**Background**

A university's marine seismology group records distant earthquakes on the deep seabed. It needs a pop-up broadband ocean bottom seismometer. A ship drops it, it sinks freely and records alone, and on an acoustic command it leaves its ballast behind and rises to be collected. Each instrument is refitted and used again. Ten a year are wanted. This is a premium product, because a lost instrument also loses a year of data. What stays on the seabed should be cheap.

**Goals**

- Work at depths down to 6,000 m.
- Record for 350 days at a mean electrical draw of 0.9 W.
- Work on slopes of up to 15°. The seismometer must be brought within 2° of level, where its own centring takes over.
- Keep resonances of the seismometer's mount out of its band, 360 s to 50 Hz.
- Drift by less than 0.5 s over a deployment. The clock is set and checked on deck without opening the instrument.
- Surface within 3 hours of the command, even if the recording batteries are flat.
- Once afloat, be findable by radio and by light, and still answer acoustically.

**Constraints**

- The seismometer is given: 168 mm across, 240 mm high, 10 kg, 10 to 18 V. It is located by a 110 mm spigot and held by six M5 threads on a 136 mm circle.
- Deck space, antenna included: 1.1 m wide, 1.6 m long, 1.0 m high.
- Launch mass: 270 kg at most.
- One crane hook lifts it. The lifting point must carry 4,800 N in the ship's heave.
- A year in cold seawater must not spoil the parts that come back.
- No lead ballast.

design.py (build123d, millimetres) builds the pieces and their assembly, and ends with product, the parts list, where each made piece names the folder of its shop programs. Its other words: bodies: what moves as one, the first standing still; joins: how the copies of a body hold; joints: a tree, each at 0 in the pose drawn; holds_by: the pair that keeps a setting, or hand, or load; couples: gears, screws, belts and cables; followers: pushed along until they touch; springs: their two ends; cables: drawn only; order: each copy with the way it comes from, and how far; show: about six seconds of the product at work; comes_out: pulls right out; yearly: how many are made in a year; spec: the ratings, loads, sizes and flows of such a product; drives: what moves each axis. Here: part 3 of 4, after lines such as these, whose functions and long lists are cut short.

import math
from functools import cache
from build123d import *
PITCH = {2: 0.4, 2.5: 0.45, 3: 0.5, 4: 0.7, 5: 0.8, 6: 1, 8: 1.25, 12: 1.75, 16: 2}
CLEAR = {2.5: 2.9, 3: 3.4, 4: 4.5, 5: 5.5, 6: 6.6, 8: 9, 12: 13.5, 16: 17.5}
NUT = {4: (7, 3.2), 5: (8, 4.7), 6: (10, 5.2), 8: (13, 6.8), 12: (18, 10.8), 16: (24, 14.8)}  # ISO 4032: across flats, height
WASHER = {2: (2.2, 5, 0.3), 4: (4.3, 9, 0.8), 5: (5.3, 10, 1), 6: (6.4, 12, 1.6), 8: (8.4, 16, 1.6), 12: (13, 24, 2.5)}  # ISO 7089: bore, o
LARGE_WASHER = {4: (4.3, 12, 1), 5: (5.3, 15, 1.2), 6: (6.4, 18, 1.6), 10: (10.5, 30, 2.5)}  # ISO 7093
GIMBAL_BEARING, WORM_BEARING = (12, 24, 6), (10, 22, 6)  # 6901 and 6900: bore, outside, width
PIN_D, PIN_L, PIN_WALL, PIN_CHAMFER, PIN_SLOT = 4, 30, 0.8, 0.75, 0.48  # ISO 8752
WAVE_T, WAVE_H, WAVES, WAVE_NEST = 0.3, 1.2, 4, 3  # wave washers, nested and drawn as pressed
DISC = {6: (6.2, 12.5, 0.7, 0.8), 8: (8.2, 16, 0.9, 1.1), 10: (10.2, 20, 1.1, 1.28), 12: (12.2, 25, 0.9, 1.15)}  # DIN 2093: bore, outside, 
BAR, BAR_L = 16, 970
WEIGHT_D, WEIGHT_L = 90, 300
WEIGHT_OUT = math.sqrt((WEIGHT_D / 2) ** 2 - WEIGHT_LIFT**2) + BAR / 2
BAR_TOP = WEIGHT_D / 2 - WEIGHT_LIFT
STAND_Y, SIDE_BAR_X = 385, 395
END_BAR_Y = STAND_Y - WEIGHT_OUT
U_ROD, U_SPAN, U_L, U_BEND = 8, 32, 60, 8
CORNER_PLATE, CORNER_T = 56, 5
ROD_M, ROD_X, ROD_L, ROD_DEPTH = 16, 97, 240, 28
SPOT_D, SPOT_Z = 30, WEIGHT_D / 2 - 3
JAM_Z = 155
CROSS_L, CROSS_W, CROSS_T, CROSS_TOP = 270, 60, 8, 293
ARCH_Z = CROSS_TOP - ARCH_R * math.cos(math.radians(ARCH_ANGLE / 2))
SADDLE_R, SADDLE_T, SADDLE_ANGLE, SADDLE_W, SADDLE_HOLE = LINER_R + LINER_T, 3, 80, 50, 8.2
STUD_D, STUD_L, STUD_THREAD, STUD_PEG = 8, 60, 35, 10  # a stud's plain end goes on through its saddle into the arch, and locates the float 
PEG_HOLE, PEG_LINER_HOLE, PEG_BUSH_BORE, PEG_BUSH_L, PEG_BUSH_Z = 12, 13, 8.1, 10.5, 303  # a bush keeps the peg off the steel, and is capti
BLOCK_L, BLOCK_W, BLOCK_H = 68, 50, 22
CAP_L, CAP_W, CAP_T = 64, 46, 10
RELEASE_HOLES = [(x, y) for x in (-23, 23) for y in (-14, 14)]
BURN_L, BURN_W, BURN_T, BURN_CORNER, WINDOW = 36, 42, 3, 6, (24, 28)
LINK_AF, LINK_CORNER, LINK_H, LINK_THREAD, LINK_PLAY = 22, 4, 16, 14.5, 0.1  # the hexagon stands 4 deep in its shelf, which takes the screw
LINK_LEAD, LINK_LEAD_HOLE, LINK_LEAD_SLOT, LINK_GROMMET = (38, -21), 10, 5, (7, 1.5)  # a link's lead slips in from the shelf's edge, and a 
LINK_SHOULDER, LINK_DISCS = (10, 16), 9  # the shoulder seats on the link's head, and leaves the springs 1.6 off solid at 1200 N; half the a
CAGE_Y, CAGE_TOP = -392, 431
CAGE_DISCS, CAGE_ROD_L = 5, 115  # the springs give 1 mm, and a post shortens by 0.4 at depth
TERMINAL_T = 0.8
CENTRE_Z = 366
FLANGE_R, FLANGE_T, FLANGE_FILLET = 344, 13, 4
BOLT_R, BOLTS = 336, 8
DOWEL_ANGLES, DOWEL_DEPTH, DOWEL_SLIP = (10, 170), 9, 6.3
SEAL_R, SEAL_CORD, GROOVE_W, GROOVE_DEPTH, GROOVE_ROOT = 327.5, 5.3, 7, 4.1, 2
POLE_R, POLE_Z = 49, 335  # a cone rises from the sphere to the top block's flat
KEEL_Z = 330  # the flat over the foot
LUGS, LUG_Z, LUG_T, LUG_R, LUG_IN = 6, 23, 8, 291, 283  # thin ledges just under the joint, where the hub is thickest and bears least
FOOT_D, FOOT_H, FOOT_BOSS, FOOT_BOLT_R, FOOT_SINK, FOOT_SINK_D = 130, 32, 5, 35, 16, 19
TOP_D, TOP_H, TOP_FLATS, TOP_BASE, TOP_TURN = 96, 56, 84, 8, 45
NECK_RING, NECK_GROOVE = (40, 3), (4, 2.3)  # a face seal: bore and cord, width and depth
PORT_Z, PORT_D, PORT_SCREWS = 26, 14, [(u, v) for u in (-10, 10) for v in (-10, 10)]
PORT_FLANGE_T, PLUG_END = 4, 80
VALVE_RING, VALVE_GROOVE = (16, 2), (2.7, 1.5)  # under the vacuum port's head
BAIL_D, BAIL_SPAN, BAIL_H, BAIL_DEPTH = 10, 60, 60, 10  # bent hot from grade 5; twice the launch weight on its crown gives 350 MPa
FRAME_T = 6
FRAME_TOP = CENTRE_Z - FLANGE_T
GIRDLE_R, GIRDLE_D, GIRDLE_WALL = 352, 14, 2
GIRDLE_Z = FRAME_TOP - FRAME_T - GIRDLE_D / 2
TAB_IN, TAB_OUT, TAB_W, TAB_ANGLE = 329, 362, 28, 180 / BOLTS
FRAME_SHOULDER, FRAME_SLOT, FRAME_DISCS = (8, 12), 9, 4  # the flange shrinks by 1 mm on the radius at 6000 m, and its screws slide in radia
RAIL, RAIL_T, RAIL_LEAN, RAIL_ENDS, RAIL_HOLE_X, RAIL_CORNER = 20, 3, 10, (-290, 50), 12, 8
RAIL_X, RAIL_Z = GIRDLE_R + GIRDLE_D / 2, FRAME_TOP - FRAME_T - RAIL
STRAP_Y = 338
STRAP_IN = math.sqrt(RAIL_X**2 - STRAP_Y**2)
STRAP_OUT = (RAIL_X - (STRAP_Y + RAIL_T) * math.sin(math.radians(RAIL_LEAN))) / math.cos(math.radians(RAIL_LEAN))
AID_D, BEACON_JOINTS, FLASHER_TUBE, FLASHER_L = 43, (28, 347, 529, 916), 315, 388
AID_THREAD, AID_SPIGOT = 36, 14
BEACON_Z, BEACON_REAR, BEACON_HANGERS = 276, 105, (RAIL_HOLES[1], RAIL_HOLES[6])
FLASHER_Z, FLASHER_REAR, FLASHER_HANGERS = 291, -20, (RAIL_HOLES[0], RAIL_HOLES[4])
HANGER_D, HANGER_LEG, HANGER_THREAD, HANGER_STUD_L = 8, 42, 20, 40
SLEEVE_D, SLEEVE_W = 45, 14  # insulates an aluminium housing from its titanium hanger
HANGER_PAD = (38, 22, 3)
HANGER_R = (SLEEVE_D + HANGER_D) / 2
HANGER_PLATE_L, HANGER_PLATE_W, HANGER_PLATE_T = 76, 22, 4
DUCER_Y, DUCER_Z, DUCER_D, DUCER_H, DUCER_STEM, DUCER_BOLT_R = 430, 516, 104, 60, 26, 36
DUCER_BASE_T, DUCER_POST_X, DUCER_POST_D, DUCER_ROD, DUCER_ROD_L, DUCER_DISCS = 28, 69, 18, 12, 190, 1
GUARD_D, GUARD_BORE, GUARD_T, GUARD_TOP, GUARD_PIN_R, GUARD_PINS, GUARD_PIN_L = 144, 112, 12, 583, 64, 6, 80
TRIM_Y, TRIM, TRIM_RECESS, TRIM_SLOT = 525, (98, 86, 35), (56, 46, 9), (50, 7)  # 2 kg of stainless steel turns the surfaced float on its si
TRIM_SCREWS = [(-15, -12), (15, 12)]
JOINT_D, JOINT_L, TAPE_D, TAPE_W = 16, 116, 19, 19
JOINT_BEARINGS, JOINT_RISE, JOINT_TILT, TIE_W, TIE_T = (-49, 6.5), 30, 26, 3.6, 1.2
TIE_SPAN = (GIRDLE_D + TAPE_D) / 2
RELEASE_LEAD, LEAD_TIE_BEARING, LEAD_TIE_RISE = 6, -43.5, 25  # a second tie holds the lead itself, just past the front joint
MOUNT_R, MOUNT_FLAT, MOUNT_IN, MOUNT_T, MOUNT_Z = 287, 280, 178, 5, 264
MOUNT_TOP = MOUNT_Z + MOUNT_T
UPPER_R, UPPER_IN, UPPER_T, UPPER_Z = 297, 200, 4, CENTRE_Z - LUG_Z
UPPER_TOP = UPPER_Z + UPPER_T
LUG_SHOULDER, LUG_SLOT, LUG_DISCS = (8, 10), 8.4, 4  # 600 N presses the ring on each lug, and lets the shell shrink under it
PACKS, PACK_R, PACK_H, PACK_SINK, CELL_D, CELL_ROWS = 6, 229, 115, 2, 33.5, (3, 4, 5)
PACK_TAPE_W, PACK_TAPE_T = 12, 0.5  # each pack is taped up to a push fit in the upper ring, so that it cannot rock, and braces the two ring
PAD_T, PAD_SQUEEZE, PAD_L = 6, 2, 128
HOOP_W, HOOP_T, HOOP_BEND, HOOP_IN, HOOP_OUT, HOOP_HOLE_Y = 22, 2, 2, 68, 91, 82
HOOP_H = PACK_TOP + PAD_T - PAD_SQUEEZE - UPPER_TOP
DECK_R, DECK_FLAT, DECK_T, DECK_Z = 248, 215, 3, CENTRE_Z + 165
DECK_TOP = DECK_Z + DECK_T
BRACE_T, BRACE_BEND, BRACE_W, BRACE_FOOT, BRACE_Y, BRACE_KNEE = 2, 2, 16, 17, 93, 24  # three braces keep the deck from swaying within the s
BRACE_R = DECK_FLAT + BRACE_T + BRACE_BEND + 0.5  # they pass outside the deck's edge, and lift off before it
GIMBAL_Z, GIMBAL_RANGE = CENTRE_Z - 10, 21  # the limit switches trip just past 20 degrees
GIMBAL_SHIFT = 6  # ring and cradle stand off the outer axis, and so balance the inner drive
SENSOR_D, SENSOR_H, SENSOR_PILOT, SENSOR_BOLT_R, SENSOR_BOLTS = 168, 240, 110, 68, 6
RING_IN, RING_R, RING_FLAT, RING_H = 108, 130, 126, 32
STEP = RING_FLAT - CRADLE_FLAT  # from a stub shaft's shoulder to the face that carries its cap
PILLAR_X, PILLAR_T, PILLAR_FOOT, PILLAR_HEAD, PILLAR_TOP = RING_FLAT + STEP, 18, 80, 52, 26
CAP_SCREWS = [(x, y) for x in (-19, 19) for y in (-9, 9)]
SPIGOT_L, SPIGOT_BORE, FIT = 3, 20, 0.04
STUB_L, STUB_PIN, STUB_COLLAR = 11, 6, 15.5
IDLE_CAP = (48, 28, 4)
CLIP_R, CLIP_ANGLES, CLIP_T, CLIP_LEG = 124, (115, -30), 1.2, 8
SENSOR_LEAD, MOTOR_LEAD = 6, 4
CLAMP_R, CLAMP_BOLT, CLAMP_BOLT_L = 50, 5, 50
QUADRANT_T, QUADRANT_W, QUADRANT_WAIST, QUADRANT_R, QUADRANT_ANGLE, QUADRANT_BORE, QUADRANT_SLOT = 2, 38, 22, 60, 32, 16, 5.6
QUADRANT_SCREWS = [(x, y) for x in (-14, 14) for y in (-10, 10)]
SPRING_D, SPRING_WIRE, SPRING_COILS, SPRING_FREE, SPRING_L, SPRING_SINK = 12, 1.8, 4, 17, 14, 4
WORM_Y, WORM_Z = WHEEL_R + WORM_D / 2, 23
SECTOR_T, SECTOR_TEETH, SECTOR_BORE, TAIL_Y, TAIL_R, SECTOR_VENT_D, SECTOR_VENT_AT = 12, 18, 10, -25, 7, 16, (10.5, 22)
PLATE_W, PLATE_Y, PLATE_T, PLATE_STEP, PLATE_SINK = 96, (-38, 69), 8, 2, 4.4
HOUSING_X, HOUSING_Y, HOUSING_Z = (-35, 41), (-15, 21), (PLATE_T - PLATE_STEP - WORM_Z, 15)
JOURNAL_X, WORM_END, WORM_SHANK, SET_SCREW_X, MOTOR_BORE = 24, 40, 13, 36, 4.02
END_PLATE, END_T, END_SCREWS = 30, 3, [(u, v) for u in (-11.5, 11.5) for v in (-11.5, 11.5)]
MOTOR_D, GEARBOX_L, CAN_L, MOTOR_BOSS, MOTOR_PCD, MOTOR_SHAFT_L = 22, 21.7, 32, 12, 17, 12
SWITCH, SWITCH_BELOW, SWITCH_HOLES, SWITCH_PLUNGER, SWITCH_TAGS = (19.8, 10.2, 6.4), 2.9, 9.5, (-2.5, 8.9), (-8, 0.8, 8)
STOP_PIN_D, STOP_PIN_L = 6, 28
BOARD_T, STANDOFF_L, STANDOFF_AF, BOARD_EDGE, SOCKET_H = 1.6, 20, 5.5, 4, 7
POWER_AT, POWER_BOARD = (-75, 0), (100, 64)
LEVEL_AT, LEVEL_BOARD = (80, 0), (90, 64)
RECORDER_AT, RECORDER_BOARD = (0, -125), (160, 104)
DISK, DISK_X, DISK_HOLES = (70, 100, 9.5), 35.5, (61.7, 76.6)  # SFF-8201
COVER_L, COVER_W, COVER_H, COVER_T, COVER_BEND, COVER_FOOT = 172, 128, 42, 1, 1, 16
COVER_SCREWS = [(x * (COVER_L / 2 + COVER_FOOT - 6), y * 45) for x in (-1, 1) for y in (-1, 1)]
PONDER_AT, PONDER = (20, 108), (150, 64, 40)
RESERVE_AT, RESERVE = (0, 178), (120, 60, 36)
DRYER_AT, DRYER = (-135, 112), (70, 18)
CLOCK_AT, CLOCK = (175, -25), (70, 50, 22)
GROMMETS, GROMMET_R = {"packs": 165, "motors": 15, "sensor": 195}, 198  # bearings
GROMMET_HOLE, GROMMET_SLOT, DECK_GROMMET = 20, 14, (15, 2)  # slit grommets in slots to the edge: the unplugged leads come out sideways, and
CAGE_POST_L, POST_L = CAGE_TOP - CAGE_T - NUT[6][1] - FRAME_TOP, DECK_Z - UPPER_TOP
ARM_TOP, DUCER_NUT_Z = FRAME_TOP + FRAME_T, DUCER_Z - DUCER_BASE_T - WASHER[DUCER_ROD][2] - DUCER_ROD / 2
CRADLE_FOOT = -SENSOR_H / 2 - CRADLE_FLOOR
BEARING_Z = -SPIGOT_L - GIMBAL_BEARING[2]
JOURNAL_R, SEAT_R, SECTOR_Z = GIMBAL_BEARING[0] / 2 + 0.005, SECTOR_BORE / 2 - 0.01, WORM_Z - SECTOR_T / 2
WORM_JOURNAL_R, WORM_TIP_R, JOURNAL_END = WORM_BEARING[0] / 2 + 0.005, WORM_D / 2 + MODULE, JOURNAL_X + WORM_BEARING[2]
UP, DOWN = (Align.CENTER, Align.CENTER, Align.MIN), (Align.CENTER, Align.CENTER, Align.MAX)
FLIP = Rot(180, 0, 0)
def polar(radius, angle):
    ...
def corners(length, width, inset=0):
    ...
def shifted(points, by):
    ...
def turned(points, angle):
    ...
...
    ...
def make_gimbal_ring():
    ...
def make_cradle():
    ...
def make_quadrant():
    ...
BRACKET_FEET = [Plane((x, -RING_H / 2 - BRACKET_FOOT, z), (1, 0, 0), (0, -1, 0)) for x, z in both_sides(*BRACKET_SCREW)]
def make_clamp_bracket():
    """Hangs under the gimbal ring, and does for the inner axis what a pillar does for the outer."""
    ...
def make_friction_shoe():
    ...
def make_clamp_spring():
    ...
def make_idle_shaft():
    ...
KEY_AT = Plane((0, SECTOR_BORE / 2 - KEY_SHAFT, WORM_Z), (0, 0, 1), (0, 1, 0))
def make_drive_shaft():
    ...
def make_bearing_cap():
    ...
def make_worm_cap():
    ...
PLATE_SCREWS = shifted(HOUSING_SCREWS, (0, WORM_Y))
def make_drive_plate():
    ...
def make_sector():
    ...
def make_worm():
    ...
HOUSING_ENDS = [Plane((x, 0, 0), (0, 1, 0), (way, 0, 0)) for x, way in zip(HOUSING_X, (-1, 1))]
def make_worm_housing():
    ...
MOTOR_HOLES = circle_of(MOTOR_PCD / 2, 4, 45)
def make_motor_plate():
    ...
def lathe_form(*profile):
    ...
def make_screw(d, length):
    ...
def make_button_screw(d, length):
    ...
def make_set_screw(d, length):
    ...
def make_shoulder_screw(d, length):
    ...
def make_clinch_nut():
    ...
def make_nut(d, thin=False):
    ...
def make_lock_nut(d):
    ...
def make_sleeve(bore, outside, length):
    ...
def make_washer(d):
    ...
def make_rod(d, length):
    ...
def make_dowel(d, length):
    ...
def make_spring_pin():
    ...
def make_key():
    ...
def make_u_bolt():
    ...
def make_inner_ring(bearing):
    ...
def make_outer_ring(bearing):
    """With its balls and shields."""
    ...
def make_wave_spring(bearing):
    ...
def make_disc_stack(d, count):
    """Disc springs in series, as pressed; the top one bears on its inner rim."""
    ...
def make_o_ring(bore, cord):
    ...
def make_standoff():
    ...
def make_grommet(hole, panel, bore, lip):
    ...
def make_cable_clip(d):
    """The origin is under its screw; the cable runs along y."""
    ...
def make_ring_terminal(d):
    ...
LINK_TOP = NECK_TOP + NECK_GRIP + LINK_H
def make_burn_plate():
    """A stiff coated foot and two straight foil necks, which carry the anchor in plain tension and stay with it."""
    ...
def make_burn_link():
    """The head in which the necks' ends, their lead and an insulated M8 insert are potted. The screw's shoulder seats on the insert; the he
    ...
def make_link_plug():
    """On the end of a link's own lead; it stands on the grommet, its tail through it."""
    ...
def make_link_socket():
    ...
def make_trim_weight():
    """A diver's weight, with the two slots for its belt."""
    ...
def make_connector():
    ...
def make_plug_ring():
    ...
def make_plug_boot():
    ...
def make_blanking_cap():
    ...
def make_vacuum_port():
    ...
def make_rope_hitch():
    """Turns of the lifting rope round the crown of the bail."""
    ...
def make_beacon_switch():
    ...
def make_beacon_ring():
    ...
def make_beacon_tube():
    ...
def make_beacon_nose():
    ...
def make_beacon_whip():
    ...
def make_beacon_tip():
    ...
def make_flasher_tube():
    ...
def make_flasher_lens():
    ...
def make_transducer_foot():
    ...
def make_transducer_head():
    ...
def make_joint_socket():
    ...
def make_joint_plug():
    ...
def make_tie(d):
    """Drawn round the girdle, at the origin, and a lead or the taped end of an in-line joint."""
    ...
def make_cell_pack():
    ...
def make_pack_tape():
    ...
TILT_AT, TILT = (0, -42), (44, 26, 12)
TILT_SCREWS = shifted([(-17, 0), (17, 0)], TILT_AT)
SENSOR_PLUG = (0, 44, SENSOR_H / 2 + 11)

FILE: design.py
@cache
def make_sensor():
    top, r = SENSOR_H / 2, SENSOR_D / 2
    with BuildPart() as sensor:
        revolve(half_section([(0, -top - 4), (SENSOR_PILOT / 2 - 0.1, -top - 4, 1), (SENSOR_PILOT / 2 - 0.1, -top), (r, -top, 1.5), (r, 16 - top), (r - 1, 16 - top), (r - 1, top - 14), (r, top - 14), (r, top, 3), (0, top)]), Axis.Z)
        with Locations((0, 10, top)):
            Cylinder(13, 20, align=UP)  # socket, with its angled plug
        with BuildSketch(Plane(SENSOR_PLUG, z_dir=(0, -1, 0))):
            Circle(7)
        extrude(amount=30)
        with Locations(Plane.XY.offset(-top).reverse()), Locations(*SENSOR_HOLES):
            drilled(5, 12)
        with Locations((0, 0, top)), Locations(*TILT_SCREWS):
            drilled(3, 8)
    return sensor.part


@cache
def make_tilt_sensor():
    with BuildPart() as tilt:
        Box(*TILT[:2], 4, align=UP)
        Box(TILT[1], TILT[1], TILT[2], align=UP)
        fillet(tilt.edges().filter_by(Axis.Z), 2)
        with Locations((0, 0, 4)), Locations(*[(x, 0) for x, _ in TILT_SCREWS]):
            drilled(CLEAR[3], 4)
    return tilt.part


@cache
def make_gearbox():
    with BuildPart() as box:
        revolve(half_section([(0, -GEARBOX_L), (MOTOR_D / 2, -GEARBOX_L, 0.4), (MOTOR_D / 2, 0, 0.4), (MOTOR_BOSS / 2, 0), (MOTOR_BOSS / 2, 2), (2.1, 2), (2.1, -4), (0, -4)]), Axis.Z)
        with Locations(*MOTOR_HOLES):
            drilled(2.5, 4)
    return box.part


@cache
def make_motor():
    end = -GEARBOX_L - CAN_L
    with BuildPart() as motor:
        revolve(half_section([(0, end - 2), (3.5, end - 2), (3.5, end), (MOTOR_D / 2 - 0.05, end, 0.6), (MOTOR_D / 2 - 0.05, -GEARBOX_L), (0, -GEARBOX_L)]), Axis.Z)
        with Locations((-7, 0, end), (7, 0, end)):
            Box(0.5, 2, 6, align=DOWN)  # terminals
    return motor.part


@cache
def make_motor_shaft():
    with BuildPart() as shaft:
        revolve(half_section([(0, -3.9), (2, -3.9), (2, MOTOR_SHAFT_L, 0.4), (0, MOTOR_SHAFT_L)]), Axis.Z)
        with Locations((3.5, 0, MOTOR_SHAFT_L)):
            Box(4, 4, 8, align=DOWN, mode=Mode.SUBTRACT)  # the flat
    return shaft.part


@cache
def make_limit_switch():
    length, height, thickness = SWITCH
    top = height - SWITCH_BELOW
    with BuildPart() as case:
        with Locations((0, top - height / 2)):
            Box(*SWITCH, align=UP)
        chamfer(case.edges().filter_by(Axis.Z), 0.4)
        with Locations((0, 0, thickness)), GridLocations(SWITCH_HOLES, 0, 2, 1):
            drilled(2.35, thickness)
        with Locations(Location((SWITCH_PLUNGER[0], top - 1, thickness / 2), (90, 0, 0))):
            Cylinder(1.05, 2.4, mode=Mode.SUBTRACT)  # the plunger's guide
        with BuildSketch(Plane.XY.offset(thickness - 1.2)), Locations((0, top - height / 2)):
            Rectangle(length, height)
            Rectangle(length - 0.4, height - 0.4, mode=Mode.SUBTRACT)
        extrude(amount=0.15, mode=Mode.SUBTRACT)  # joint of case and cover
    return case.part


@cache
def make_switch_plunger():
    (x, tip), foot = SWITCH_PLUNGER, SWITCH[1] - SWITCH_BELOW - 1.2
    with BuildPart() as plunger:
        with Locations(Location((x, (tip + foot) / 2, SWITCH[2] / 2), (90, 0, 0))):
            Cylinder(1, tip - foot)
        fillet(plunger.edges().group_by(Axis.Y)[-1], 0.4)
    return plunger.part


@cache
def make_switch_terminals():
    with BuildPart() as tags:
        with Locations(*[(x, -SWITCH_BELOW - 3.2, SWITCH[2] / 2) for x in SWITCH_TAGS]):
            Box(0.5, 6.4, 3.2)
            with Locations(Location((0, -1, 0), (0, 90, 0))):
                Cylinder(0.8, 2, mode=Mode.SUBTRACT)
    return tags.part


@cache
def make_limit_diode():
    """A DO-41 diode in its switch's coordinates, its leads bent to lie on the tags: anode on COM, cathode on NC."""
    wire, body_y, tip_y = 0.8, -SWITCH_BELOW - 9.6, -SWITCH_BELOW - 4
    x = SWITCH_TAGS[-1] - (0.5 + wire) / 2
    with BuildPart() as diode:
        with BuildLine(Plane.XY.offset(SWITCH[2] / 2)):
            FilletPolyline((-x, tip_y), (-x, body_y), (x, body_y), (x, tip_y), radius=1.5)
        with BuildSketch(Plane((-x, tip_y, SWITCH[2] / 2), z_dir=(0, 1, 0))):
            Circle(wire / 2)
        sweep()
        with Locations((0, body_y, SWITCH[2] / 2)):
            Cylinder(2.7 / 2, 5.2, rotation=(0, 90, 0))
    return diode.part


@cache
def make_disk():
    with BuildPart() as disk:
        Box(*DISK, align=UP)
        fillet(disk.edges().filter_by(Axis.Z), 2)
        with Locations(Plane.XY.reverse()), Locations(*corners(*DISK_HOLES)):
            drilled(3, 4)
    return disk.part


CASE_SOCKET_H = 8

@cache
def make_case(size, sockets):
    """A boxed unit with M4 threads in its floor and sockets in its lid."""
    with BuildPart() as case:
        Box(*size, align=UP)
        fillet(case.edges().filter_by(Axis.Z), 5)
        chamfer(case.edges().group_by(Axis.Z)[-1], 1)
        with Locations(*[(x, 0, size[2]) for x in sockets]):
            Cylinder(6, CASE_SOCKET_H, align=UP)
        with Locations(Plane.XY.reverse()), Locations(*corners(*size[:2], 8)):
            drilled(4, 10)
    return case.part


PONDER_SOCKETS, RESERVE_SOCKETS, CLOCK_SOCKETS = (-45, -15, 15, 45), (30,), (-15,)


@cache
def make_desiccant():
    return lathe_form((CLEAR[4] / 2, 0), (DRYER[0] / 2, 0, 2), (DRYER[0] / 2, DRYER[1], 2), (CLEAR[4] / 2, DRYER[1]))


# ---------------------------------------------------------------- Where the copies stand
def on(frames, *places):
    return [frame * place for frame in frames for place in places]


def at(points, z, turn=Rot()):
    return [Pos(x, y, z) * turn for x, y in points]


def pair(x):
    return [(-x, 0), (x, 0)]


def between(start, end):
    return Plane(start, z_dir=Vector(end) - Vector(start)).location


STANDS = [Rot(0, 0, a) * Pos(0, -STAND_Y) for a in (0, 180)]
SIDES = [Rot(0, 0, a) * Pos(0, -SIDE_BAR_X) for a in (90, 270)]
CROSSINGS = at(corners(2 * SIDE_BAR_X, 2 * END_BAR_Y), BAR_TOP)
RODS = on(STANDS, *at(pair(ROD_X), 0))
BURN_Z = CROSS_TOP + BLOCK_H - BURN_T
LINK_Z = FRAME_TOP + LARGE_WASHER[10][2]
LINK_LEADS = [(LINK_LEAD[0], side * (STAND_Y - LINK_LEAD[1])) for side in (-1, 1)]
FRAME_Z = FRAME_TOP - FRAME_T
CENTRE = Pos(0, 0, CENTRE_Z)
SOUTH = CENTRE * FLIP * Pos(0, 0, KEEL_Z)
TOP = Pos(0, 0, CENTRE_Z + POLE_Z) * Rot(0, 0, TOP_TURN)
PORTS = [TOP * facing(a, TOP_FLATS / 2, PORT_Z).location for a in (270, 0, 90, 180)]  # deck lead, transducer, release, spare
BAIL = TOP * Pos(0, 0, TOP_H - BAIL_DEPTH + BAIL_LEG)
RAILS = [Rot(0, 0, -side * RAIL_LEAN) * Pos(side * RAIL_X, 0, RAIL_Z) for side in (1, -1)]
HANGER_HOLES = on(RAILS[:1], *[Pos(RAIL_HOLE_X, y) for y in BEACON_HANGERS]) + on(RAILS[1:], *[Pos(-RAIL_HOLE_X, y) for y in FLASHER_HANGERS])
HANGERS = [hole * Pos(0, 0, z - RAIL_Z) for hole, z in zip(HANGER_HOLES, (BEACON_Z, BEACON_Z, FLASHER_Z, FLASHER_Z))]
BEACON = RAILS[0] * Pos(RAIL_HOLE_X, BEACON_REAR, BEACON_Z - RAIL_Z) * Rot(90, 0, 0)
FLASHER = RAILS[1] * Pos(-RAIL_HOLE_X, FLASHER_REAR, FLASHER_Z - RAIL_Z) * Rot(90, 0, 0)
DUCER = Pos(0, DUCER_Y, DUCER_Z)
DUCER_RODS = shifted(DUCER_POSTS, (0, DUCER_Y))
DUCER_SPRING_Z = DUCER_Z + WASHER[DUCER_ROD][2]
TRIM_BOLTS, TRIM_SEAT = shifted(TRIM_SCREWS, (0, TRIM_Y)), ARM_TOP + TRIM[2] - TRIM_RECESS[2]
CAGE_RODS = shifted(CAGE_POSTS, (0, CAGE_Y))
CAGE_SPRING_Z = FRAME_Z - 2 * LARGE_WASHER[6][2]
KNOTS = [Rot(0, 0, a) * Pos(GIRDLE_R, 0, GIRDLE_Z) * Rot(0, -JOINT_RISE, 0) for a in JOINT_BEARINGS]  # x points from the girdle to a joint
JOINTS = [knot * Pos(TIE_SPAN, 0) * Rot(-side * (90 + JOINT_TILT), 0, 0) * Pos(0, 0, 4 + TAPE_W / 2 - JOINT_L) for knot, side in zip(KNOTS, (1, -1))]
LEAD_KNOT = Rot(0, 0, LEAD_TIE_BEARING) * Pos(GIRDLE_R, 0, GIRDLE_Z) * Rot(0, -LEAD_TIE_RISE, 0)
DECK_END = between((-560, -850, JOINT_D / 2), (-660, -930, JOINT_D / 2))
PACK_PLACES = [Rot(0, 0, a) * Pos(PACK_R, 0) for a in PACK_ANGLES]
WEBS = [Rot(0, 0, a) * Pos(0, 0, MOUNT_TOP) * Rot(90, 0, 0) for a in WEB_ANGLES]
BOARD_Z = DECK_TOP + STANDOFF_L
PIVOT = Pos(0, 0, GIMBAL_Z)  # where the two axes cross
GIMBAL = PIVOT * Pos(0, GIMBAL_SHIFT)
DRIVES = [PIVOT * facing(0, PILLAR_X).location, GIMBAL * facing(270, RING_FLAT).location]  # outer axis, inner axis
IDLES = [PIVOT * facing(180, PILLAR_X).location, GIMBAL * facing(90, RING_FLAT).location]
CLAMPED, AXIS_CLAMPS = [DRIVES[0], *IDLES], ((0, 1), (2,))
CLAMPS = on(CLAMPED, Pos(0, -CLAMP_R))
CLAMP_NUT_Z = SPRING_L - SPRING_SINK
TRUNNIONS = [DRIVES[0], IDLES[0], DRIVES[1], IDLES[1]]
HOUSINGS = on(DRIVES, Pos(0, WORM_Y, WORM_Z))
WORMS = on(HOUSINGS, Rot(0, 90, 0))
CAP_ENDS, MOTOR_ENDS = (on(HOUSINGS, end.location) for end in HOUSING_ENDS)
MOTORS = on(MOTOR_ENDS, Pos(0, 0, END_T) * FLIP)
WORM_BEARINGS = on(WORMS, Pos(0, 0, -JOURNAL_END), Pos(0, 0, JOURNAL_X))
CLIPS = [GIMBAL * Rot(0, 0, a) * Pos(CLIP_R, 0, RING_H / 2) for a in CLIP_ANGLES] + [PIVOT * Rot(0, 0, a) * Pos(PILLAR_X - PILLAR_T / 2, 0, PILLAR_TOP) for a in (0, 180)]

PLACES = {
    "Anchor bar": on(STANDS, Pos(0, WEIGHT_OUT, BAR_TOP - BAR / 2)) + on(SIDES, Pos(0, 0, BAR_TOP + BAR / 2)),
    "Stand weight": on(STANDS, Pos(0, 0, WEIGHT_D / 2)),
    "Side weight": on(SIDES, Pos(0, -WEIGHT_OUT, WEIGHT_D / 2 + BAR)),
    "U-bolt": on(CROSSINGS, *at(pair(U_SPAN / 2), -BAR)),
    "Corner plate": on(CROSSINGS, Pos(0, 0, BAR)),
    "Corner nut": on(CROSSINGS, *at(corners(U_SPAN, U_SPAN), BAR + CORNER_T)),
    "Stand rod": on(RODS, Pos(0, 0, CROSS_TOP + ROD_M / 2 + 1)),
    "Stand nut": [rod * Pos(0, 0, z) for z in (WEIGHT_D / 2 + SPOT_Z, JAM_Z, JAM_Z + NUT[ROD_M][1], CROSS_TOP - CROSS_T - NUT[ROD_M][1]) for rod in RODS],
    "Stand thin nut": on(RODS, Pos(0, 0, CROSS_TOP)),
    "Cross plate": on(STANDS, Pos(0, 0, CROSS_TOP - CROSS_T)),
    "Arch": on(RODS, Pos(0, 0, ARCH_Z)),
    "Release block": on(STANDS, Pos(0, 0, CROSS_TOP)),
    "Burn plate": on(STANDS, Pos(0, 0, BURN_Z)),
    "Release cap": on(STANDS, Pos(0, 0, BURN_Z + BURN_T)),
    "Release washer": on(STANDS, *at(RELEASE_HOLES, BURN_Z + BURN_T + CAP_T)),
    "Release screw": on(STANDS, *at(RELEASE_HOLES, BURN_Z + BURN_T + CAP_T + LARGE_WASHER[5][2])),
    "Link washer": on(STANDS, Pos(0, 0, FRAME_TOP)),
    "Link spring": on(STANDS, Pos(0, 0, LINK_Z)),
    "Link screw": on(STANDS, Pos(0, 0, BURN_Z + LINK_TOP)),
    "Link grommet": at(LINK_LEADS, FRAME_TOP),
    "Link plug": at(LINK_LEADS, FRAME_TOP + LINK_GROMMET[1]),
    "Peg bush": on(RODS, Pos(0, 0, PEG_BUSH_Z)),
    "Saddle stud": on(RODS, Pos(0, 0, ARCH_Z + SADDLE_R + SADDLE_T - STUD_PEG)),
    "Saddle washer": on(RODS, Pos(0, 0, FRAME_TOP)),
    "Saddle nut": on(RODS, Pos(0, 0, FRAME_Z - NUT[STUD_D][1])) + on(RODS, Pos(0, 0, FRAME_TOP + WASHER[STUD_D][2])),
    "Cage post": at(CAGE_RODS, FRAME_TOP),
    "Cage rod": at(CAGE_RODS, CAGE_TOP + 12),
    "Cage seat nut": at(CAGE_RODS, FRAME_TOP + CAGE_POST_L),
    "Cage insulator": at(CAGE_RODS, FRAME_Z, FLIP),
    "Cage washer": at(CAGE_RODS, FRAME_Z - LARGE_WASHER[6][2], FLIP),
    "Cage spring": at(CAGE_RODS, CAGE_SPRING_Z, FLIP),
    "Cage nut": at(CAGE_RODS, CAGE_SPRING_Z - CAGE_DISCS * DISC[6][3], FLIP) + [Pos(*CAGE_RODS[0], CAGE_TOP), Pos(*CAGE_RODS[1], CAGE_TOP + TERMINAL_T)],
    "Cage terminal": [Pos(*CAGE_RODS[1], CAGE_TOP) * Rot(0, 0, 50)],
    "Flange dowel": at([polar(BOLT_R, a) for a in DOWEL_ANGLES], CENTRE_Z - 8),
    "Flange screw": at([bolt for bolt in FLANGE_BOLTS if bolt not in SHELF_BOLTS], FRAME_TOP, FLIP),
    "Shelf screw": at(SHELF_BOLTS, FRAME_Z, FLIP),
    "Flange washer": at(FLANGE_BOLTS, CENTRE_Z + FLANGE_T),
    "Flange nut": at(FLANGE_BOLTS, CENTRE_Z + FLANGE_T + WASHER[6][2]),
    "Foot washer": on([SOUTH], *at(FOOT_BOLTS, FOOT_H - FOOT_SINK)),
    "Foot screw": on([SOUTH], *at(FOOT_BOLTS, FOOT_H - FOOT_SINK + LARGE_WASHER[6][2])),
    "Block screw": on([TOP], *at(turned(TOP_BOLTS, 45), TOP_BASE)),
    "Connector": PORTS,
    "Connector screw": on(PORTS, *at(PORT_SCREWS, PORT_FLANGE_T)),
    "Tab": [Rot(0, 0, a + b) * Pos(BOLT_R, 0, FRAME_Z) for a in (0, 180) for b in (-TAB_ANGLE, TAB_ANGLE)],
    "Frame washer": at(TAB_BOLTS, FRAME_Z, FLIP),
    "Frame spring": at(TAB_BOLTS, FRAME_Z - WASHER[8][2], FLIP),
    "Frame screw": at(TAB_BOLTS, FRAME_TOP, FLIP),
    "Strap": [Pos(side * (STRAP_IN + STRAP_OUT) / 2, -STRAP_Y - RAIL_T / 2, RAIL_Z + RAIL / 2) for side in (1, -1)],
    "Hanger stud": on(HANGERS, Pos(0, 0, HANGER_R + HANGER_D / 2 + HANGER_STUD_L)),
    "Rail washer": on(HANGER_HOLES, Pos(0, 0, RAIL_T)),
    "Rail nut": on(HANGER_HOLES, Pos(0, 0, -NUT[6][1])) + on(HANGER_HOLES, Pos(0, 0, RAIL_T + WASHER[6][2])),
    "Hanger sleeve": on(HANGERS, Rot(90, 0, 0) * Pos(0, 0, -SLEEVE_W / 2)),
    "Hanger pad": on(HANGERS, Pos(0, 0, -SLEEVE_D / 2) * FLIP),
    "Hanger plate": on(HANGERS, Pos(0, 0, -SLEEVE_D / 2 - HANGER_PAD[2]) * FLIP),
    "Hanger nut": on(HANGERS, *at(pair(HANGER_R), -SLEEVE_D / 2 - HANGER_PAD[2] - HANGER_PLATE_T, FLIP)),
    "Transducer post": at(DUCER_RODS, ARM_TOP + DUCER_ROD / 2),
    "Post washer": at(DUCER_RODS, DUCER_NUT_Z + DUCER_ROD / 2) + at(DUCER_RODS, DUCER_Z),
    "Post spring": at(DUCER_RODS, DUCER_SPRING_Z),
    "Post rod": at(DUCER_RODS, DUCER_Z + 12),
    "Post nut": at(DUCER_RODS, FRAME_Z, FLIP) + [place for z in (ARM_TOP, DUCER_NUT_Z, DUCER_SPRING_Z + DUCER_DISCS * DISC[DUCER_ROD][3]) for place in at(DUCER_RODS, z)],
    "Trim washer": at(TRIM_BOLTS, TRIM_SEAT),
    "Trim screw": at(TRIM_BOLTS, TRIM_SEAT + LARGE_WASHER[6][2]),
    "Trim nut": at(TRIM_BOLTS, FRAME_TOP, FLIP),
    "Transducer washer": on([DUCER], *at(DUCER_BOLTS, -DUCER_BASE_T, FLIP)),
    "Transducer screw": on([DUCER], *at(DUCER_BOLTS, -DUCER_BASE_T - LARGE_WASHER[5][2], FLIP)),
    "Guard pin": on([DUCER], *at(GUARD_HOLES, GUARD_TOP - DUCER_Z - GUARD_PIN_L)),
    "Tape wrap": on(JOINTS[:1], Pos(0, 0, 8), Pos(0, 0, JOINT_L - 4 - TAPE_W)) + on(JOINTS[1:], Pos(0, 0, 26), Pos(0, 0, JOINT_L - 4 - TAPE_W)),
    "Joint tie": [knot * Rot(-side * (90 + JOINT_TILT / 2), 0, 0) for knot, side in zip(KNOTS, (1, -1))],
    "Lead tie": [LEAD_KNOT * Rot(-90, 0, 0)],
    "Lug washer": at(LUG_BOLTS, UPPER_TOP),
    "Lug spring": at(LUG_BOLTS, UPPER_TOP + WASHER[8][2]),
    "Shoulder screw": at(LUG_BOLTS, UPPER_Z),
    "Buttress": WEBS[::LUGS // 2],
    "Web": [place for k, place in enumerate(WEBS) if k % (LUGS // 2)],
    "Web foot screw": at(WEB_HOLES + TOE_FEET, MOUNT_Z, FLIP),
    "Web screw": at(WEB_HOLES, UPPER_TOP),
    "Toe screw": on(TRUNNIONS[:2], *at(PILLAR_TOE, -PILLAR_T, FLIP)),
    "Stay screw": at(STAY_HOLES, UPPER_TOP),
    "Cell pack": on(PACK_PLACES, Pos(0, 0, MOUNT_TOP - PACK_SINK)),
    "Pack tape": on(PACK_PLACES, Pos(0, 0, UPPER_TOP - PACK_TAPE_W)),
    "Pack strap": on(PACK_PLACES, Pos(0, 0, UPPER_TOP)),
    "Pack pad": on(PACK_PLACES, Pos(0, 0, UPPER_TOP + HOOP_H - PAD_T)),
    "Strap nut": at(HOOP_SCREWS + BRACE_FEET, UPPER_Z, FLIP),
    "Strap screw": at(HOOP_SCREWS, UPPER_TOP + HOOP_T),
    "Deck post": at(POST_HOLES, UPPER_TOP),
    "Post foot screw": at(POST_HOLES, UPPER_Z, FLIP),
    "Deck brace": [Rot(0, 0, a) * Pos(BRACE_R, 0, UPPER_TOP) for a in BRACE_ANGLES],
    "Deck screw": at(POST_HOLES[::2], DECK_TOP) + at(POST_HOLES[1::2], DECK_TOP + BRACE_T),
    "Brace screw": at(BRACE_FEET, UPPER_TOP + BRACE_T),
    "Grommet": [Rot(0, 0, a) * Pos(GROMMET_R, 0, DECK_TOP) for a in GROMMETS.values()],
    "Standoff": at(BOARD_SCREWS, DECK_TOP),
    "Standoff screw": at(BOARD_SCREWS, DECK_Z, FLIP),
    "Board screw": at(BOARD_SCREWS, BOARD_Z + BOARD_T),
    "Disk": at(DISKS, DECK_TOP),
    "Disk screw": at(DISK_SCREWS, DECK_Z, FLIP),
    "Case screw": at(CASE_SCREWS, DECK_Z, FLIP),
    "Cover screw": at(shifted(COVER_SCREWS, RECORDER_AT), DECK_TOP + COVER_T),
    "Deck nut": at(DECK_NUTS, DECK_Z, FLIP),
    "Desiccant screw": at([DRYER_AT], DECK_TOP + DRYER[1]),
    "Pillar": TRUNNIONS[:2],
    "Pillar dowel": at(PILLAR_DOWELS, MOUNT_Z),
    "Pillar screw": at(PILLAR_SCREWS, MOUNT_Z, FLIP),
    "Sensor screw": on([GIMBAL], *at(SENSOR_HOLES, CRADLE_FOOT, FLIP)),
    "Tilt screw": on([GIMBAL], *at(TILT_SCREWS, SENSOR_H / 2 + 4)),
    "Sensor clip": CLIPS[::3],
    "Motor clip": CLIPS[1:3],
    "Clip washer": on(CLIPS, Pos(0, 0, 2 * CLIP_T)),
    "Clip screw": on(CLIPS, Pos(0, 0, 2 * CLIP_T + WASHER[4][2])),
    "Drive shaft": DRIVES,
    "Idle shaft": IDLES,
    "Spring pin": on(TRUNNIONS, Pos(0, PIN_L / 2, -STEP - STUB_PIN) * Rot(-90, 0, 0)),
    "Gimbal bearing": on(TRUNNIONS, Pos(0, 0, BEARING_Z)),
    "Gimbal wave spring": on(IDLES, *[Pos(0, 0, k * WAVE_T - SPIGOT_L) for k in range(WAVE_NEST)]),
    "Bearing cap": IDLES,
    "Cap screw": on(IDLES, *at(CAP_SCREWS, IDLE_CAP[2])),
    "Drive plate": DRIVES,
    "Plate screw": on(DRIVES, *at(CAP_SCREWS, PLATE_T - PLATE_SINK)),
    "Limit switch": on(DRIVES, *SWITCH_PLACES),
    "Switch washer": on(DRIVES, *at(SWITCH_SCREWS, PLATE_T + SWITCH[2])),
    "Switch screw": on(DRIVES, *at(SWITCH_SCREWS, PLATE_T + SWITCH[2] + WASHER[2][2])),
    "Key": on(DRIVES, KEY_AT.location),
    "Sector": on(DRIVES, Pos(0, 0, SECTOR_Z)),
    "Sector washer": on(DRIVES, Pos(0, 0, SECTOR_Z + SECTOR_T)),
    "Sector screw": on(DRIVES, Pos(0, 0, SECTOR_Z + SECTOR_T + LARGE_WASHER[4][2])),
    "Stop pin": on(DRIVES, Pos(0, TAIL_Y, SECTOR_Z + SECTOR_T - STOP_PIN_L)),
    "Quadrant": on(CLAMPED, Pos(0, 0, -STEP)),
    "Quadrant screw": on(CLAMPED, *at(QUADRANT_SCREWS, QUADRANT_T - STEP)),
    "Bracket screw": on(IDLES[1:], *[foot.location for foot in BRACKET_FEET]),
    "Friction shoe": on(CLAMPS, Pos(0, 0, -PILLAR_T)),
    "Friction washer": on(CLAMPS, Pos(0, 0, -STEP) * FLIP),
    "Clamp bolt": on(CLAMPS, Pos(0, 0, -STEP - WASHER[CLAMP_BOLT][2]) * FLIP),
    "Clamp spring": on(CLAMPS, Pos(0, 0, -SPRING_SINK)),
    "Clamp washer": on(CLAMPS, Pos(0, 0, CLAMP_NUT_Z)),
    "Clamp nut": on(CLAMPS, Pos(0, 0, CLAMP_NUT_Z + LARGE_WASHER[CLAMP_BOLT][2])),
    "Housing screw": on(DRIVES, *at(PLATE_SCREWS, 0, FLIP)),
    "Worm wave spring": on(CAP_ENDS, *[Pos(0, 0, HOUSING_X[0] + JOURNAL_END + k * WAVE_T) for k in range(WAVE_NEST)]),
    "Worm cap": CAP_ENDS,
    "Motor plate": MOTOR_ENDS,
    "End screw": on([CAP_ENDS[0], MOTOR_ENDS[0], CAP_ENDS[1], MOTOR_ENDS[1]], *at(END_SCREWS, END_T)),
    "Motor screw": on(MOTORS, *at(MOTOR_HOLES, END_T)),
    "Set screw": on(WORMS, Pos(0, 5.5, SET_SCREW_X) * Rot(-90, 0, 0)),
}


def placed(name, piece):
    return [place * piece for place in PLACES[name]]


if __name__ == "__main__":
    assembly = Compound(children=[
        *placed("Anchor bar", make_anchor_bar()),  # Anchor bar
        *placed("Stand weight", make_stand_weight()),  # Stand weight
        *placed("Side weight", make_side_weight()),  # Side weight
        *placed("U-bolt", make_u_bolt()),  # U-bolt
        *placed("Corner plate", make_corner_plate()),  # Corner plate
        *placed("Corner nut", make_nut(U_ROD)),  # Corner nut
        *placed("Stand rod", make_rod(ROD_M, ROD_L)),  # Stand rod
        *placed("Stand nut", make_nut(ROD_M)),  # Stand nut
        *placed("Stand thin nut", make_nut(ROD_M, thin=True)),  # Stand thin nut
        *placed("Cross plate", make_cross_plate()),  # Cross plate
        *placed("Arch", make_arch()),  # Arch
        *placed("Arch", make_liner()),  # Liner
        *placed("Peg bush", make_peg_bush()),  # Peg bush
        *placed("Release block", make_release_block()),  # Release block
        *placed("Burn plate", make_burn_plate()),  # Burn plate
        *placed("Burn plate", make_burn_link()),  # Burn link
        *placed("Release cap", make_release_cap()),  # Release cap
        *placed("Release washer", make_sleeve(*LARGE_WASHER[5])),  # Release washer
        *placed("Release screw", make_screw(5, 40)),  # Release screw
        *placed("Link washer", make_sleeve(*LARGE_WASHER[10])),  # Link washer
        *placed("Link spring", make_disc_stack(10, LINK_DISCS)),  # Link spring
        *placed("Link screw", make_shoulder_screw(*LINK_SHOULDER)),  # Link screw
        *placed("Link grommet", make_grommet(LINK_LEAD_HOLE, FRAME_T, *LINK_GROMMET)),  # Link grommet
        *placed("Link plug", make_link_plug()),  # Link plug
        *placed("Link plug", make_link_socket()),  # Link socket
        *placed("Arch", make_saddle()),  # Saddle
        *placed("Saddle stud", make_saddle_stud()),  # Saddle stud
        *placed("Saddle washer", make_washer(STUD_D)),  # Saddle washer
        *placed("Saddle nut", make_nut(STUD_D)),  # Saddle nut
        Pos(0, CAGE_Y, CAGE_TOP) * make_cage(),  # Cage-1
        *placed("Cage post", make_cage_post()),  # Cage post
        *placed("Cage rod", make_rod(6, CAGE_ROD_L)),  # Cage rod
        *placed("Cage seat nut", make_nut(6)),  # Cage seat nut
        *placed("Cage insulator", make_sleeve(*LARGE_WASHER[6])),  # Cage insulator
        *placed("Cage washer", make_sleeve(*LARGE_WASHER[6])),  # Cage washer
        *placed("Cage spring", make_disc_stack(6, CAGE_DISCS)),  # Cage spring
        *placed("Cage nut", make_lock_nut(6)),  # Cage nut
        *placed("Cage terminal", make_ring_terminal(6)),  # Cage terminal
        CENTRE * FLIP * make_lower_shell(),  # Lower shell-1
        CENTRE * make_upper_shell(),  # Upper shell-1
        Pos(0, 0, CENTRE_Z - GROOVE_DEPTH / 2) * make_o_ring(2 * SEAL_R - GROOVE_W, SEAL_CORD),  # Main O-ring-1
        *placed("Flange dowel", make_dowel(6, 16)),  # Flange dowel
        *placed("Flange screw", make_screw(6, 40)),  # Flange screw
        *placed("Shelf screw", make_screw(6, 45)),  # Shelf screw
        *placed("Flange washer", make_washer(6)),  # Flange washer
        *placed("Flange nut", make_nut(6)),  # Flange nut
        SOUTH * make_foot(),  # Foot-1
        *placed("Foot washer", make_sleeve(*LARGE_WASHER[6])),  # Foot washer
        *placed("Foot screw", make_screw(6, 25)),  # Foot screw
        TOP * make_top_block(),  # Top block-1
        TOP * Pos(0, 0, NECK_GROOVE[1] / 2) * make_o_ring(*NECK_RING),  # Neck O-ring-1
        *placed("Block screw", make_screw(8, 20)),  # Block screw
        BAIL * make_bail(),  # Bail-1
        BAIL * make_rope_hitch(),  # Rope hitch-1
        TOP * Pos(0, 0, TOP_H) * make_vacuum_port(),  # Vacuum port-1
        TOP * Pos(0, 0, TOP_H + VALVE_GROOVE[1] / 2) * make_o_ring(*VALVE_RING),  # Port O-ring-1
        *placed("Connector", make_connector()),  # Connector
        *placed("Connector screw", make_screw(4, 10)),  # Connector screw
        *[port * make_plug_ring() for port in PORTS[:3]],  # Plug ring
        *[port * make_plug_boot() for port in PORTS[:3]],  # Plug boot
        PORTS[3] * make_blanking_cap(),  # Blanking cap-1
        Pos(0, 0, GIRDLE_Z) * Rot(0, 0, 90) * make_girdle(),  # Girdle-1
        STANDS[0] * Pos(0, 0, FRAME_Z) * make_front_shelf(),  # Front shelf-1
        STANDS[1] * Pos(0, 0, FRAME_Z) * make_rear_shelf(),  # Rear shelf-1
        *placed("Tab", make_tab()),  # Tab
        *placed("Frame washer", make_washer(8)),  # Frame washer
        *placed("Frame spring", make_disc_stack(8, FRAME_DISCS)),  # Frame spring
        *placed("Frame screw", make_shoulder_screw(*FRAME_SHOULDER)),  # Frame screw
        *placed("Strap", make_strap()),  # Strap
        RAILS[0] * make_right_rail(),  # Right rail-1
        RAILS[1] * make_left_rail(),  # Left rail-1
        *[place * make_hanger() for place in HANGERS],  # Hanger
        *placed("Hanger stud", make_rod(6, HANGER_STUD_L)),  # Hanger stud
        *placed("Rail washer", make_washer(6)),  # Rail washer
        *placed("Rail nut", make_nut(6)),  # Rail nut
        *placed("Hanger sleeve", make_sleeve(AID_D, SLEEVE_D, SLEEVE_W)),  # Hanger sleeve

        *placed("Hanger pad", make_hanger_pad()),  # Hanger pad
        *placed("Hanger plate", make_hanger_plate()),  # Hanger plate
        *placed("Hanger nut", make_lock_nut(HANGER_D)),  # Hanger nut
        BEACON * make_beacon_switch(),  # Beacon switch-1
        BEACON * make_beacon_ring(),  # Beacon ring-1
        BEACON * make_beacon_tube(),  # Beacon tube-1
        BEACON * make_beacon_nose(),  # Beacon nose-1
        BEACON * make_beacon_whip(),  # Beacon whip-1
        BEACON * make_beacon_tip(),  # Beacon tip-1
        FLASHER * make_flasher_tube(),  # Flasher tube-1
        FLASHER * make_flasher_lens(),  # Flasher lens-1
        DUCER * make_transducer_base(),  # Transducer base-1
        DUCER * make_transducer_foot(),  # Transducer foot-1
        DUCER * make_transducer_head(),  # Transducer head-1
        *placed("Transducer washer", make_sleeve(*LARGE_WASHER[5])),  # Transducer washer
        *placed("Transducer screw", make_screw(5, 35)),  # Transducer screw
        Pos(0, DUCER_Y, GUARD_TOP - GUARD_T) * make_guard_ring(),  # Guard ring-1
        *placed("Guard pin", make_guard_pin()),  # Guard pin
        *placed("Transducer post", make_transducer_post()),  # Transducer post
        *placed("Post washer", make_washer(DUCER_ROD)),  # Post washer
        *placed("Post spring", make_disc_stack(DUCER_ROD, DUCER_DISCS)),  # Post spring
        *placed("Post rod", make_rod(DUCER_ROD, DUCER_ROD_L)),  # Post rod
        *placed("Post nut", make_nut(DUCER_ROD, thin=True)),  # Post nut
        Pos(0, TRIM_Y, FRAME_TOP) * make_trim_arm(),  # Trim arm-1
        Pos(0, TRIM_Y, ARM_TOP) * make_trim_weight(),  # Trim weight-1
        *placed("Trim washer", make_sleeve(*LARGE_WASHER[6])),  # Trim washer
        *placed("Trim screw", make_screw(6, 45)),  # Trim screw
        *placed("Trim nut", make_lock_nut(6)),  # Trim nut
        *[place * make_joint_socket() for place in JOINTS],  # Joint socket
        *[place * make_joint_plug() for place in JOINTS],  # Joint plug
        *placed("Tape wrap", make_sleeve(JOINT_D, TAPE_D, TAPE_W)),  # Tape wrap
        *placed("Joint tie", make_tie(TAPE_D)),  # Joint tie
        *placed("Lead tie", make_tie(RELEASE_LEAD)),  # Lead tie
        DECK_END * make_joint_socket(),  # Deck plug-1
        Pos(0, 0, MOUNT_Z) * make_mounting_ring(),  # Mounting ring-1
        Pos(0, 0, UPPER_Z) * make_upper_ring(),  # Upper ring-1
        *placed("Web", make_web()),  # Web
        *placed("Buttress", make_buttress()),  # Buttress
        *placed("Web foot screw", make_screw(4, 14)),  # Web foot screw
        *placed("Web screw", make_screw(4, 14)),  # Web screw
        *placed("Toe screw", make_screw(4, 25)),  # Toe screw
        *placed("Stay screw", make_screw(5, 14)),  # Stay screw
        *placed("Lug washer", make_washer(8)),  # Lug washer
        *placed("Lug spring", make_disc_stack(8, LUG_DISCS)),  # Lug spring
        *placed("Shoulder screw", make_shoulder_screw(*LUG_SHOULDER)),  # Shoulder screw
        *placed("Cell pack", make_cell_pack()),  # Cell pack
        *placed("Pack pad", make_pack_pad()),  # Pack pad
        *placed("Pack tape", make_pack_tape()),  # Pack tape
        *placed("Pack strap", make_pack_strap()),  # Pack strap
        *placed("Strap nut", make_clinch_nut()),  # Strap nut
        *placed("Strap screw", make_screw(4, 10)),  # Strap screw
        *placed("Deck post", make_deck_post()),  # Deck post
        *placed("Post foot screw", make_screw(6, 16)),  # Post foot screw
        Pos(0, 0, DECK_Z) * make_deck(),  # Deck-1
        *placed("Deck brace", make_deck_brace()),  # Deck brace
        *placed("Deck screw", make_screw(6, 14)),  # Deck screw
        *placed("Brace screw", make_screw(4, 10)),  # Brace screw
        *placed("Grommet", make_grommet(GROMMET_HOLE, DECK_T, *DECK_GROMMET)),  # Grommet
        *placed("Standoff", make_standoff()),  # Standoff
        *placed("Standoff screw", make_screw(3, 8)),  # Standoff screw
        Pos(*POWER_AT, BOARD_Z) * make_power_board(),  # Power board-1
        Pos(*LEVEL_AT, BOARD_Z) * make_levelling_board(),  # Levelling board-1
        Pos(*RECORDER_AT, BOARD_Z) * make_recorder_board(),  # Recorder board-1
        *placed("Board screw", make_screw(3, 6)),  # Board screw
        *placed("Disk", make_disk()),  # Disk
        *placed("Disk screw", make_screw(3, 6)),  # Disk screw
        Pos(*RECORDER_AT, DECK_TOP + COVER_H) * make_recorder_cover(),  # Recorder cover-1
        *placed("Cover screw", make_screw(4, 10)),  # Cover screw
        *placed("Deck nut", make_clinch_nut()),  # Deck nut
        Pos(*PONDER_AT, DECK_TOP) * make_case(PONDER, PONDER_SOCKETS),  # Transponder-1
        Pos(*RESERVE_AT, DECK_TOP) * make_case(RESERVE, RESERVE_SOCKETS),  # Transponder battery-1
        Pos(*CLOCK_AT, DECK_TOP) * make_case(CLOCK, CLOCK_SOCKETS),  # Time base-1
        *placed("Case screw", make_screw(4, 10)),  # Case screw
        Pos(*DRYER_AT, DECK_TOP) * make_desiccant(),  # Desiccant-1
        *placed("Desiccant screw", make_screw(4, 25)),  # Desiccant screw
        *placed("Pillar", make_pillar()),  # Pillar
        *placed("Pillar dowel", make_dowel(4, 12)),  # Pillar dowel
        *placed("Pillar screw", make_screw(6, 16)),  # Pillar screw
        GIMBAL * make_gimbal_ring(),  # Gimbal ring-1
        GIMBAL * make_cradle(),  # Cradle-1
        GIMBAL * make_sensor(),  # Sensor-1
        *placed("Sensor screw", make_screw(5, 16)),  # Sensor screw
        GIMBAL * Pos(*TILT_AT, SENSOR_H / 2) * make_tilt_sensor(),  # Tilt sensor-1
        *placed("Tilt screw", make_screw(3, 10)),  # Tilt screw
        *placed("Sensor clip", make_cable_clip(SENSOR_LEAD)),  # Sensor clip
        *placed("Motor clip", make_cable_clip(MOTOR_LEAD)),  # Motor clip
        *placed("Clip washer", make_washer(4)),  # Clip washer
        *placed("Clip screw", make_screw(4, 8)),  # Clip screw
        *placed("Drive shaft", make_drive_shaft()),  # Drive shaft
        *placed("Idle shaft", make_idle_shaft()),  # Idle shaft
        *placed("Spring pin", make_spring_pin()),  # Spring pin
        *placed("Gimbal bearing", make_inner_ring(GIMBAL_BEARING)),  # Gimbal bearing inner
        *placed("Gimbal bearing", make_outer_ring(GIMBAL_BEARING)),  # Gimbal bearing outer
        *placed("Gimbal wave spring", make_wave_spring(GIMBAL_BEARING)),  # Gimbal wave spring
        *placed("Bearing cap", make_bearing_cap()),  # Bearing cap
        *placed("Cap screw", make_screw(4, 12)),  # Cap screw
        *placed("Drive plate", make_drive_plate()),  # Drive plate
        *placed("Plate screw", make_screw(4, 12)),  # Plate screw
        *placed("Limit switch", make_limit_switch()),  # Limit switch
        *placed("Limit switch", make_switch_plunger()),  # Switch plunger
        *placed("Limit switch", make_switch_terminals()),  # Switch terminals
        *placed("Limit switch", make_limit_diode()),  # Limit diode
        *placed("Switch washer", make_washer(2)),  # Switch washer
        *placed("Switch screw", make_screw(2, 12)),  # Switch screw
        *placed("Key", make_key()),  # Key
        *placed("Sector", make_sector()),  # Sector
        *placed("Sector washer", make_sleeve(*LARGE_WASHER[4])),  # Sector washer
        *placed("Sector screw", make_screw(4, 10)),  # Sector screw
        *placed("Stop pin", make_dowel(STOP_PIN_D, STOP_PIN_L)),  # Stop pin
        *placed("Quadrant", make_quadrant()),  # Quadrant
        *placed("Quadrant screw", make_button_screw(4, 8)),  # Quadrant screw
        IDLES[1] * make_clamp_bracket(),  # Clamp bracket-1
        *placed("Bracket screw", make_screw(5, 16)),  # Bracket screw
        *placed("Friction shoe", make_friction_shoe()),  # Friction shoe
        *placed("Friction washer", make_washer(CLAMP_BOLT)),  # Friction washer
        *placed("Clamp bolt", make_button_screw(CLAMP_BOLT, CLAMP_BOLT_L)),  # Clamp bolt
        *placed("Clamp spring", make_clamp_spring()),  # Clamp spring
        *placed("Clamp washer", make_sleeve(*LARGE_WASHER[CLAMP_BOLT])),  # Clamp washer
        *placed("Clamp nut", make_lock_nut(CLAMP_BOLT)),  # Clamp nut
        *[place * make_worm_housing() for place in HOUSINGS],  # Worm housing
        *placed("Housing screw", make_screw(5, 16)),  # Housing screw
        *[place * make_worm() for place in WORMS],  # Worm
        *[place * make_inner_ring(WORM_BEARING) for place in WORM_BEARINGS],  # Worm bearing inner
        *[place * make_outer_ring(WORM_BEARING) for place in WORM_BEARINGS],  # Worm bearing outer
        *placed("Worm wave spring", make_wave_spring(WORM_BEARING)),  # Worm wave spring
        *placed("Worm cap", make_worm_cap()),  # Worm cap
        *placed("Motor plate", make_motor_plate()),  # Motor plate
        *placed("End screw", make_screw(3, 8)),  # End screw
        *[place * make_gearbox() for place in MOTORS],  # Gearbox
        *[place * make_motor() for place in MOTORS],  # Motor
        *[place * make_motor_shaft() for place in MOTORS],  # Motor shaft
        *placed("Motor screw", make_screw(2.5, 6)),  # Motor screw
        *placed("Set screw", make_set_screw(3, 4)),  # Set screw
    ])


# ---------------------------------------------------------------- The product's list
# Hull, top block, bail and saddle studs are Ti-6Al-4V, annealed, to ASTM B381 F-5 or B348: it yields at 830 MPa or more, and the hull bears 690, at the most 750, at 6000 m
GRADE_5 = "titanium grade 5"
TITANIUM, STEEL, ALLOY, SHEET, STAINLESS = "titanium grade 2", "mild steel S235", "aluminium 6061-T6", "aluminium 5052-H32", "stainless steel 304"
ORANGE, RED, BLUE, BARE, ANODISED = "#f28a12 paint", "#b8401f paint", "#4a8fd6 plastic", "titanium", "aluminium"
MADE = {
    (STEEL, RED): ["Anchor bar", "Stand weight", "Side weight", "Cross plate", "Arch"],
    (STEEL, "zinc steel"): ["Corner plate"],
    (GRADE_5, ORANGE): ["Upper shell", "Lower shell"],
    (GRADE_5, BARE): ["Top block", "Bail", "Saddle stud"],
    (TITANIUM, BARE): ["Girdle", "Front shelf", "Rear shelf", "Tab", "Strap", "Right rail", "Left rail", "Hanger plate", "Saddle", "Guard pin", "Trim arm"],
    ("phosphor bronze", "#38251e"): ["Cage"],
    ("PET", "white plastic"): ["Liner"],
    ("acetal (POM)", "#c4c4c0 plastic"): ["Release block", "Cage post", "Peg bush"],
    ("rubber EPDM", "black rubber"): ["Hanger pad"],
    ("acrylic", "#8fb596 plastic"): ["Release cap"],
    ("acetal (POM)", BLUE): ["Transducer base", "Guard ring"],
    ("acetal (POM)", "#3f9a35 plastic"): ["Transducer post"],
    ("PVC", "#a9adb0 plastic"): ["Foot"],
    (ALLOY, ANODISED): ["Mounting ring", "Upper ring", "Web", "Buttress", "Deck post", "Pillar", "Gimbal ring", "Cradle", "Clamp bracket", "Drive plate", "Bearing cap", "Worm housing", "Worm cap", "Motor plate"],
    (SHEET, ANODISED): ["Pack strap", "Deck", "Deck brace", "Recorder cover"],
    ("stainless steel 303", "stainless steel"): ["Drive shaft", "Idle shaft", "Worm"],
    (STAINLESS, "stainless steel"): ["Quadrant", "Clamp spring"],
    ("phosphor bronze", "bronze"): ["Sector", "Friction shoe"],
    ("foam", "dark grey foam"): ["Pack pad"],
    ("FR4", "green"): ["Power board", "Levelling board", "Recorder board"],
}
STANDARD = {
    (STEEL, "zinc steel"): {"Corner nut": "ISO4032 M8", "Stand rod": "ROD M16x240", "Stand nut": "ISO4032 M16", "Stand thin nut": "ISO4035 M16"},
    (GRADE_5, BARE): {
        "Saddle washer": "ISO7089 M8", "Saddle nut": "ISO4032 M8", "Cage rod": "ROD M6x115", "Cage seat nut": "ISO4032 M6", "Cage nut": "ISO7040 M6",
        "Flange dowel": "ISO2338 6x16", "Flange screw": "ISO4762 M6x40", "Shelf screw": "ISO4762 M6x45", "Flange washer": "ISO7089 M6", "Flange nut": "ISO4032 M6", "Foot screw": "ISO4762 M6x25",
        "Block screw": "ISO4762 M8x20", "Connector screw": "ISO4762 M4x10", "Frame washer": "ISO7089 M8", "Hanger stud": "ROD M6x40", "Rail washer": "ISO7089 M6", "Rail nut": "ISO4032 M6", "Hanger nut": "ISO7040 M8",
        "Transducer screw": "ISO4762 M5x35", "Post washer": "ISO7089 M12", "Post rod": "ROD M12x190", "Post nut": "ISO4035 M12", "Trim screw": "ISO4762 M6x45", "Trim nut": "ISO7040 M6"},
    ("stainless steel 316", "stainless steel"): {
        "Release screw": "ISO4762 M5x40", "Lug washer": "ISO7089 M8", "Strap nut": "CLINCH M4", "Strap screw": "ISO4762 M4x10", "Post foot screw": "ISO4762 M6x16", "Deck screw": "ISO4762 M6x14", "Brace screw": "ISO4762 M4x10",
        "Web foot screw": "ISO4762 M4x14", "Web screw": "ISO4762 M4x14", "Toe screw": "ISO4762 M4x25", "Stay screw": "ISO4762 M5x14", "Stop pin": "ISO2338 6x28",
        "Quadrant screw": "ISO7380 M4x8", "Bracket screw": "ISO4762 M5x16", "Clamp bolt": "ISO7380 M5x50", "Clamp nut": "ISO7040 M5",
        "Standoff screw": "ISO4762 M3x8", "Board screw": "ISO4762 M3x6", "Disk screw": "ISO4762 M3x6", "Cover screw": "ISO4762 M4x10", "Deck nut": "CLINCH M4", "Case screw": "ISO4762 M4x10",
        "Desiccant screw": "ISO4762 M4x25", "Pillar dowel": "ISO2338 4x12", "Pillar screw": "ISO4762 M6x16", "Sensor screw": "ISO4762 M5x16", "Tilt screw": "ISO4762 M3x10",
        "Clip washer": "ISO7089 M4", "Clip screw": "ISO4762 M4x8", "Switch washer": "ISO7089 M2", "Cap screw": "ISO4762 M4x12", "Plate screw": "ISO4762 M4x12", "Switch screw": "ISO4762 M2x12", "Sector screw": "ISO4762 M4x10",
        "Housing screw": "ISO4762 M5x16", "End screw": "ISO4762 M3x8", "Motor screw": "ISO4762 M2.5x6", "Set screw": "ISO4026 M3x4"},
    ("phosphor bronze", "bronze"): {"Friction washer": "ISO7089 M5"},
    ("stainless steel 420", "stainless steel"): {"Gimbal bearing inner": "BEARING 6901", "Gimbal bearing outer": "BEARING 6901", "Worm bearing inner": "BEARING 6900", "Worm bearing outer": "BEARING 6900"},
    ("rubber NBR", "black rubber"): {"Main O-ring": "ORING 648x5.3", "Neck O-ring": "ORING 40x3", "Port O-ring": "ORING 16x2"},
}


def threads(d, points, start, end, male=False, pitch=None):
    return [{"male": male, "d": d, "pitch": pitch or PITCH[d], "from": [x, y, start], "to": [x, y, end]} for x, y in points]


def aid_thread(mouth, way, male=False):
    return threads(AID_THREAD, AXIS, mouth, mouth + way * (AID_SPIGOT if male else AID_SPIGOT + 2), male, 1.5)


def unit(name, material, finish, grams, **more):
    return {"bought": name, "material": material, "finish": finish, "grams": grams, **more}


AXIS = [(0, 0)]
BURN = "electrolytic burn link, titanium foil 0.4 mm between a coated foot and a potted head with lead and insulated M8 insert, only a band of its necks bare, 2 kN, parts at 18 V 1 A"
INCONEL = "nickel alloy 718"
PLUG, JOINT = "underwater cable plug, 8 pins, 70 MPa, locking ring M20x1.5", "underwater in-line connector pair, 2 pins, 70 MPa, locking thread M12x1"
RADIO, STROBE = "submersible VHF radio beacon 43 mm with cells and pressure switch, 7300 m", "submersible xenon flasher 43 mm with cells and pressure switch, 7300 m"
TRANSDUCER, GEAR_MOTOR = "acoustic transducer, potted ceramic ring 10 kHz, 6000 m", "planetary gear motor 22 mm, 12 V, 90 rpm, 0.25 N m"
MICROSWITCH = "subminiature microswitch 20 x 10 x 6.4, 5 A 250 V, solder"
UNITS = {
    "U-bolt": unit("square U-bolt M8, 24 inside x 60", STEEL, "zinc steel", 58, threads=threads(U_ROD, [(0, -U_SPAN / 2), (0, U_SPAN / 2)], U_L, U_L - 30, male=True)),
    "Hanger": unit("U-bolt pipe clamp M8, 45 inside", TITANIUM, BARE, 37, threads=threads(HANGER_D, pair(HANGER_R), -HANGER_LEG, HANGER_THREAD - HANGER_LEG, male=True)),
    "Hanger sleeve": unit("clear polyurethane tape 14 mm, wound 1 mm thick", "polyurethane", "clear", 2, flexible=True),
    "Burn plate": unit(BURN, TITANIUM, BARE, 21),
    "Burn link": unit(BURN, "glass-filled epoxy round titanium", "black plastic", 16, threads=threads(8, AXIS, LINK_TOP, LINK_TOP - LINK_THREAD)),
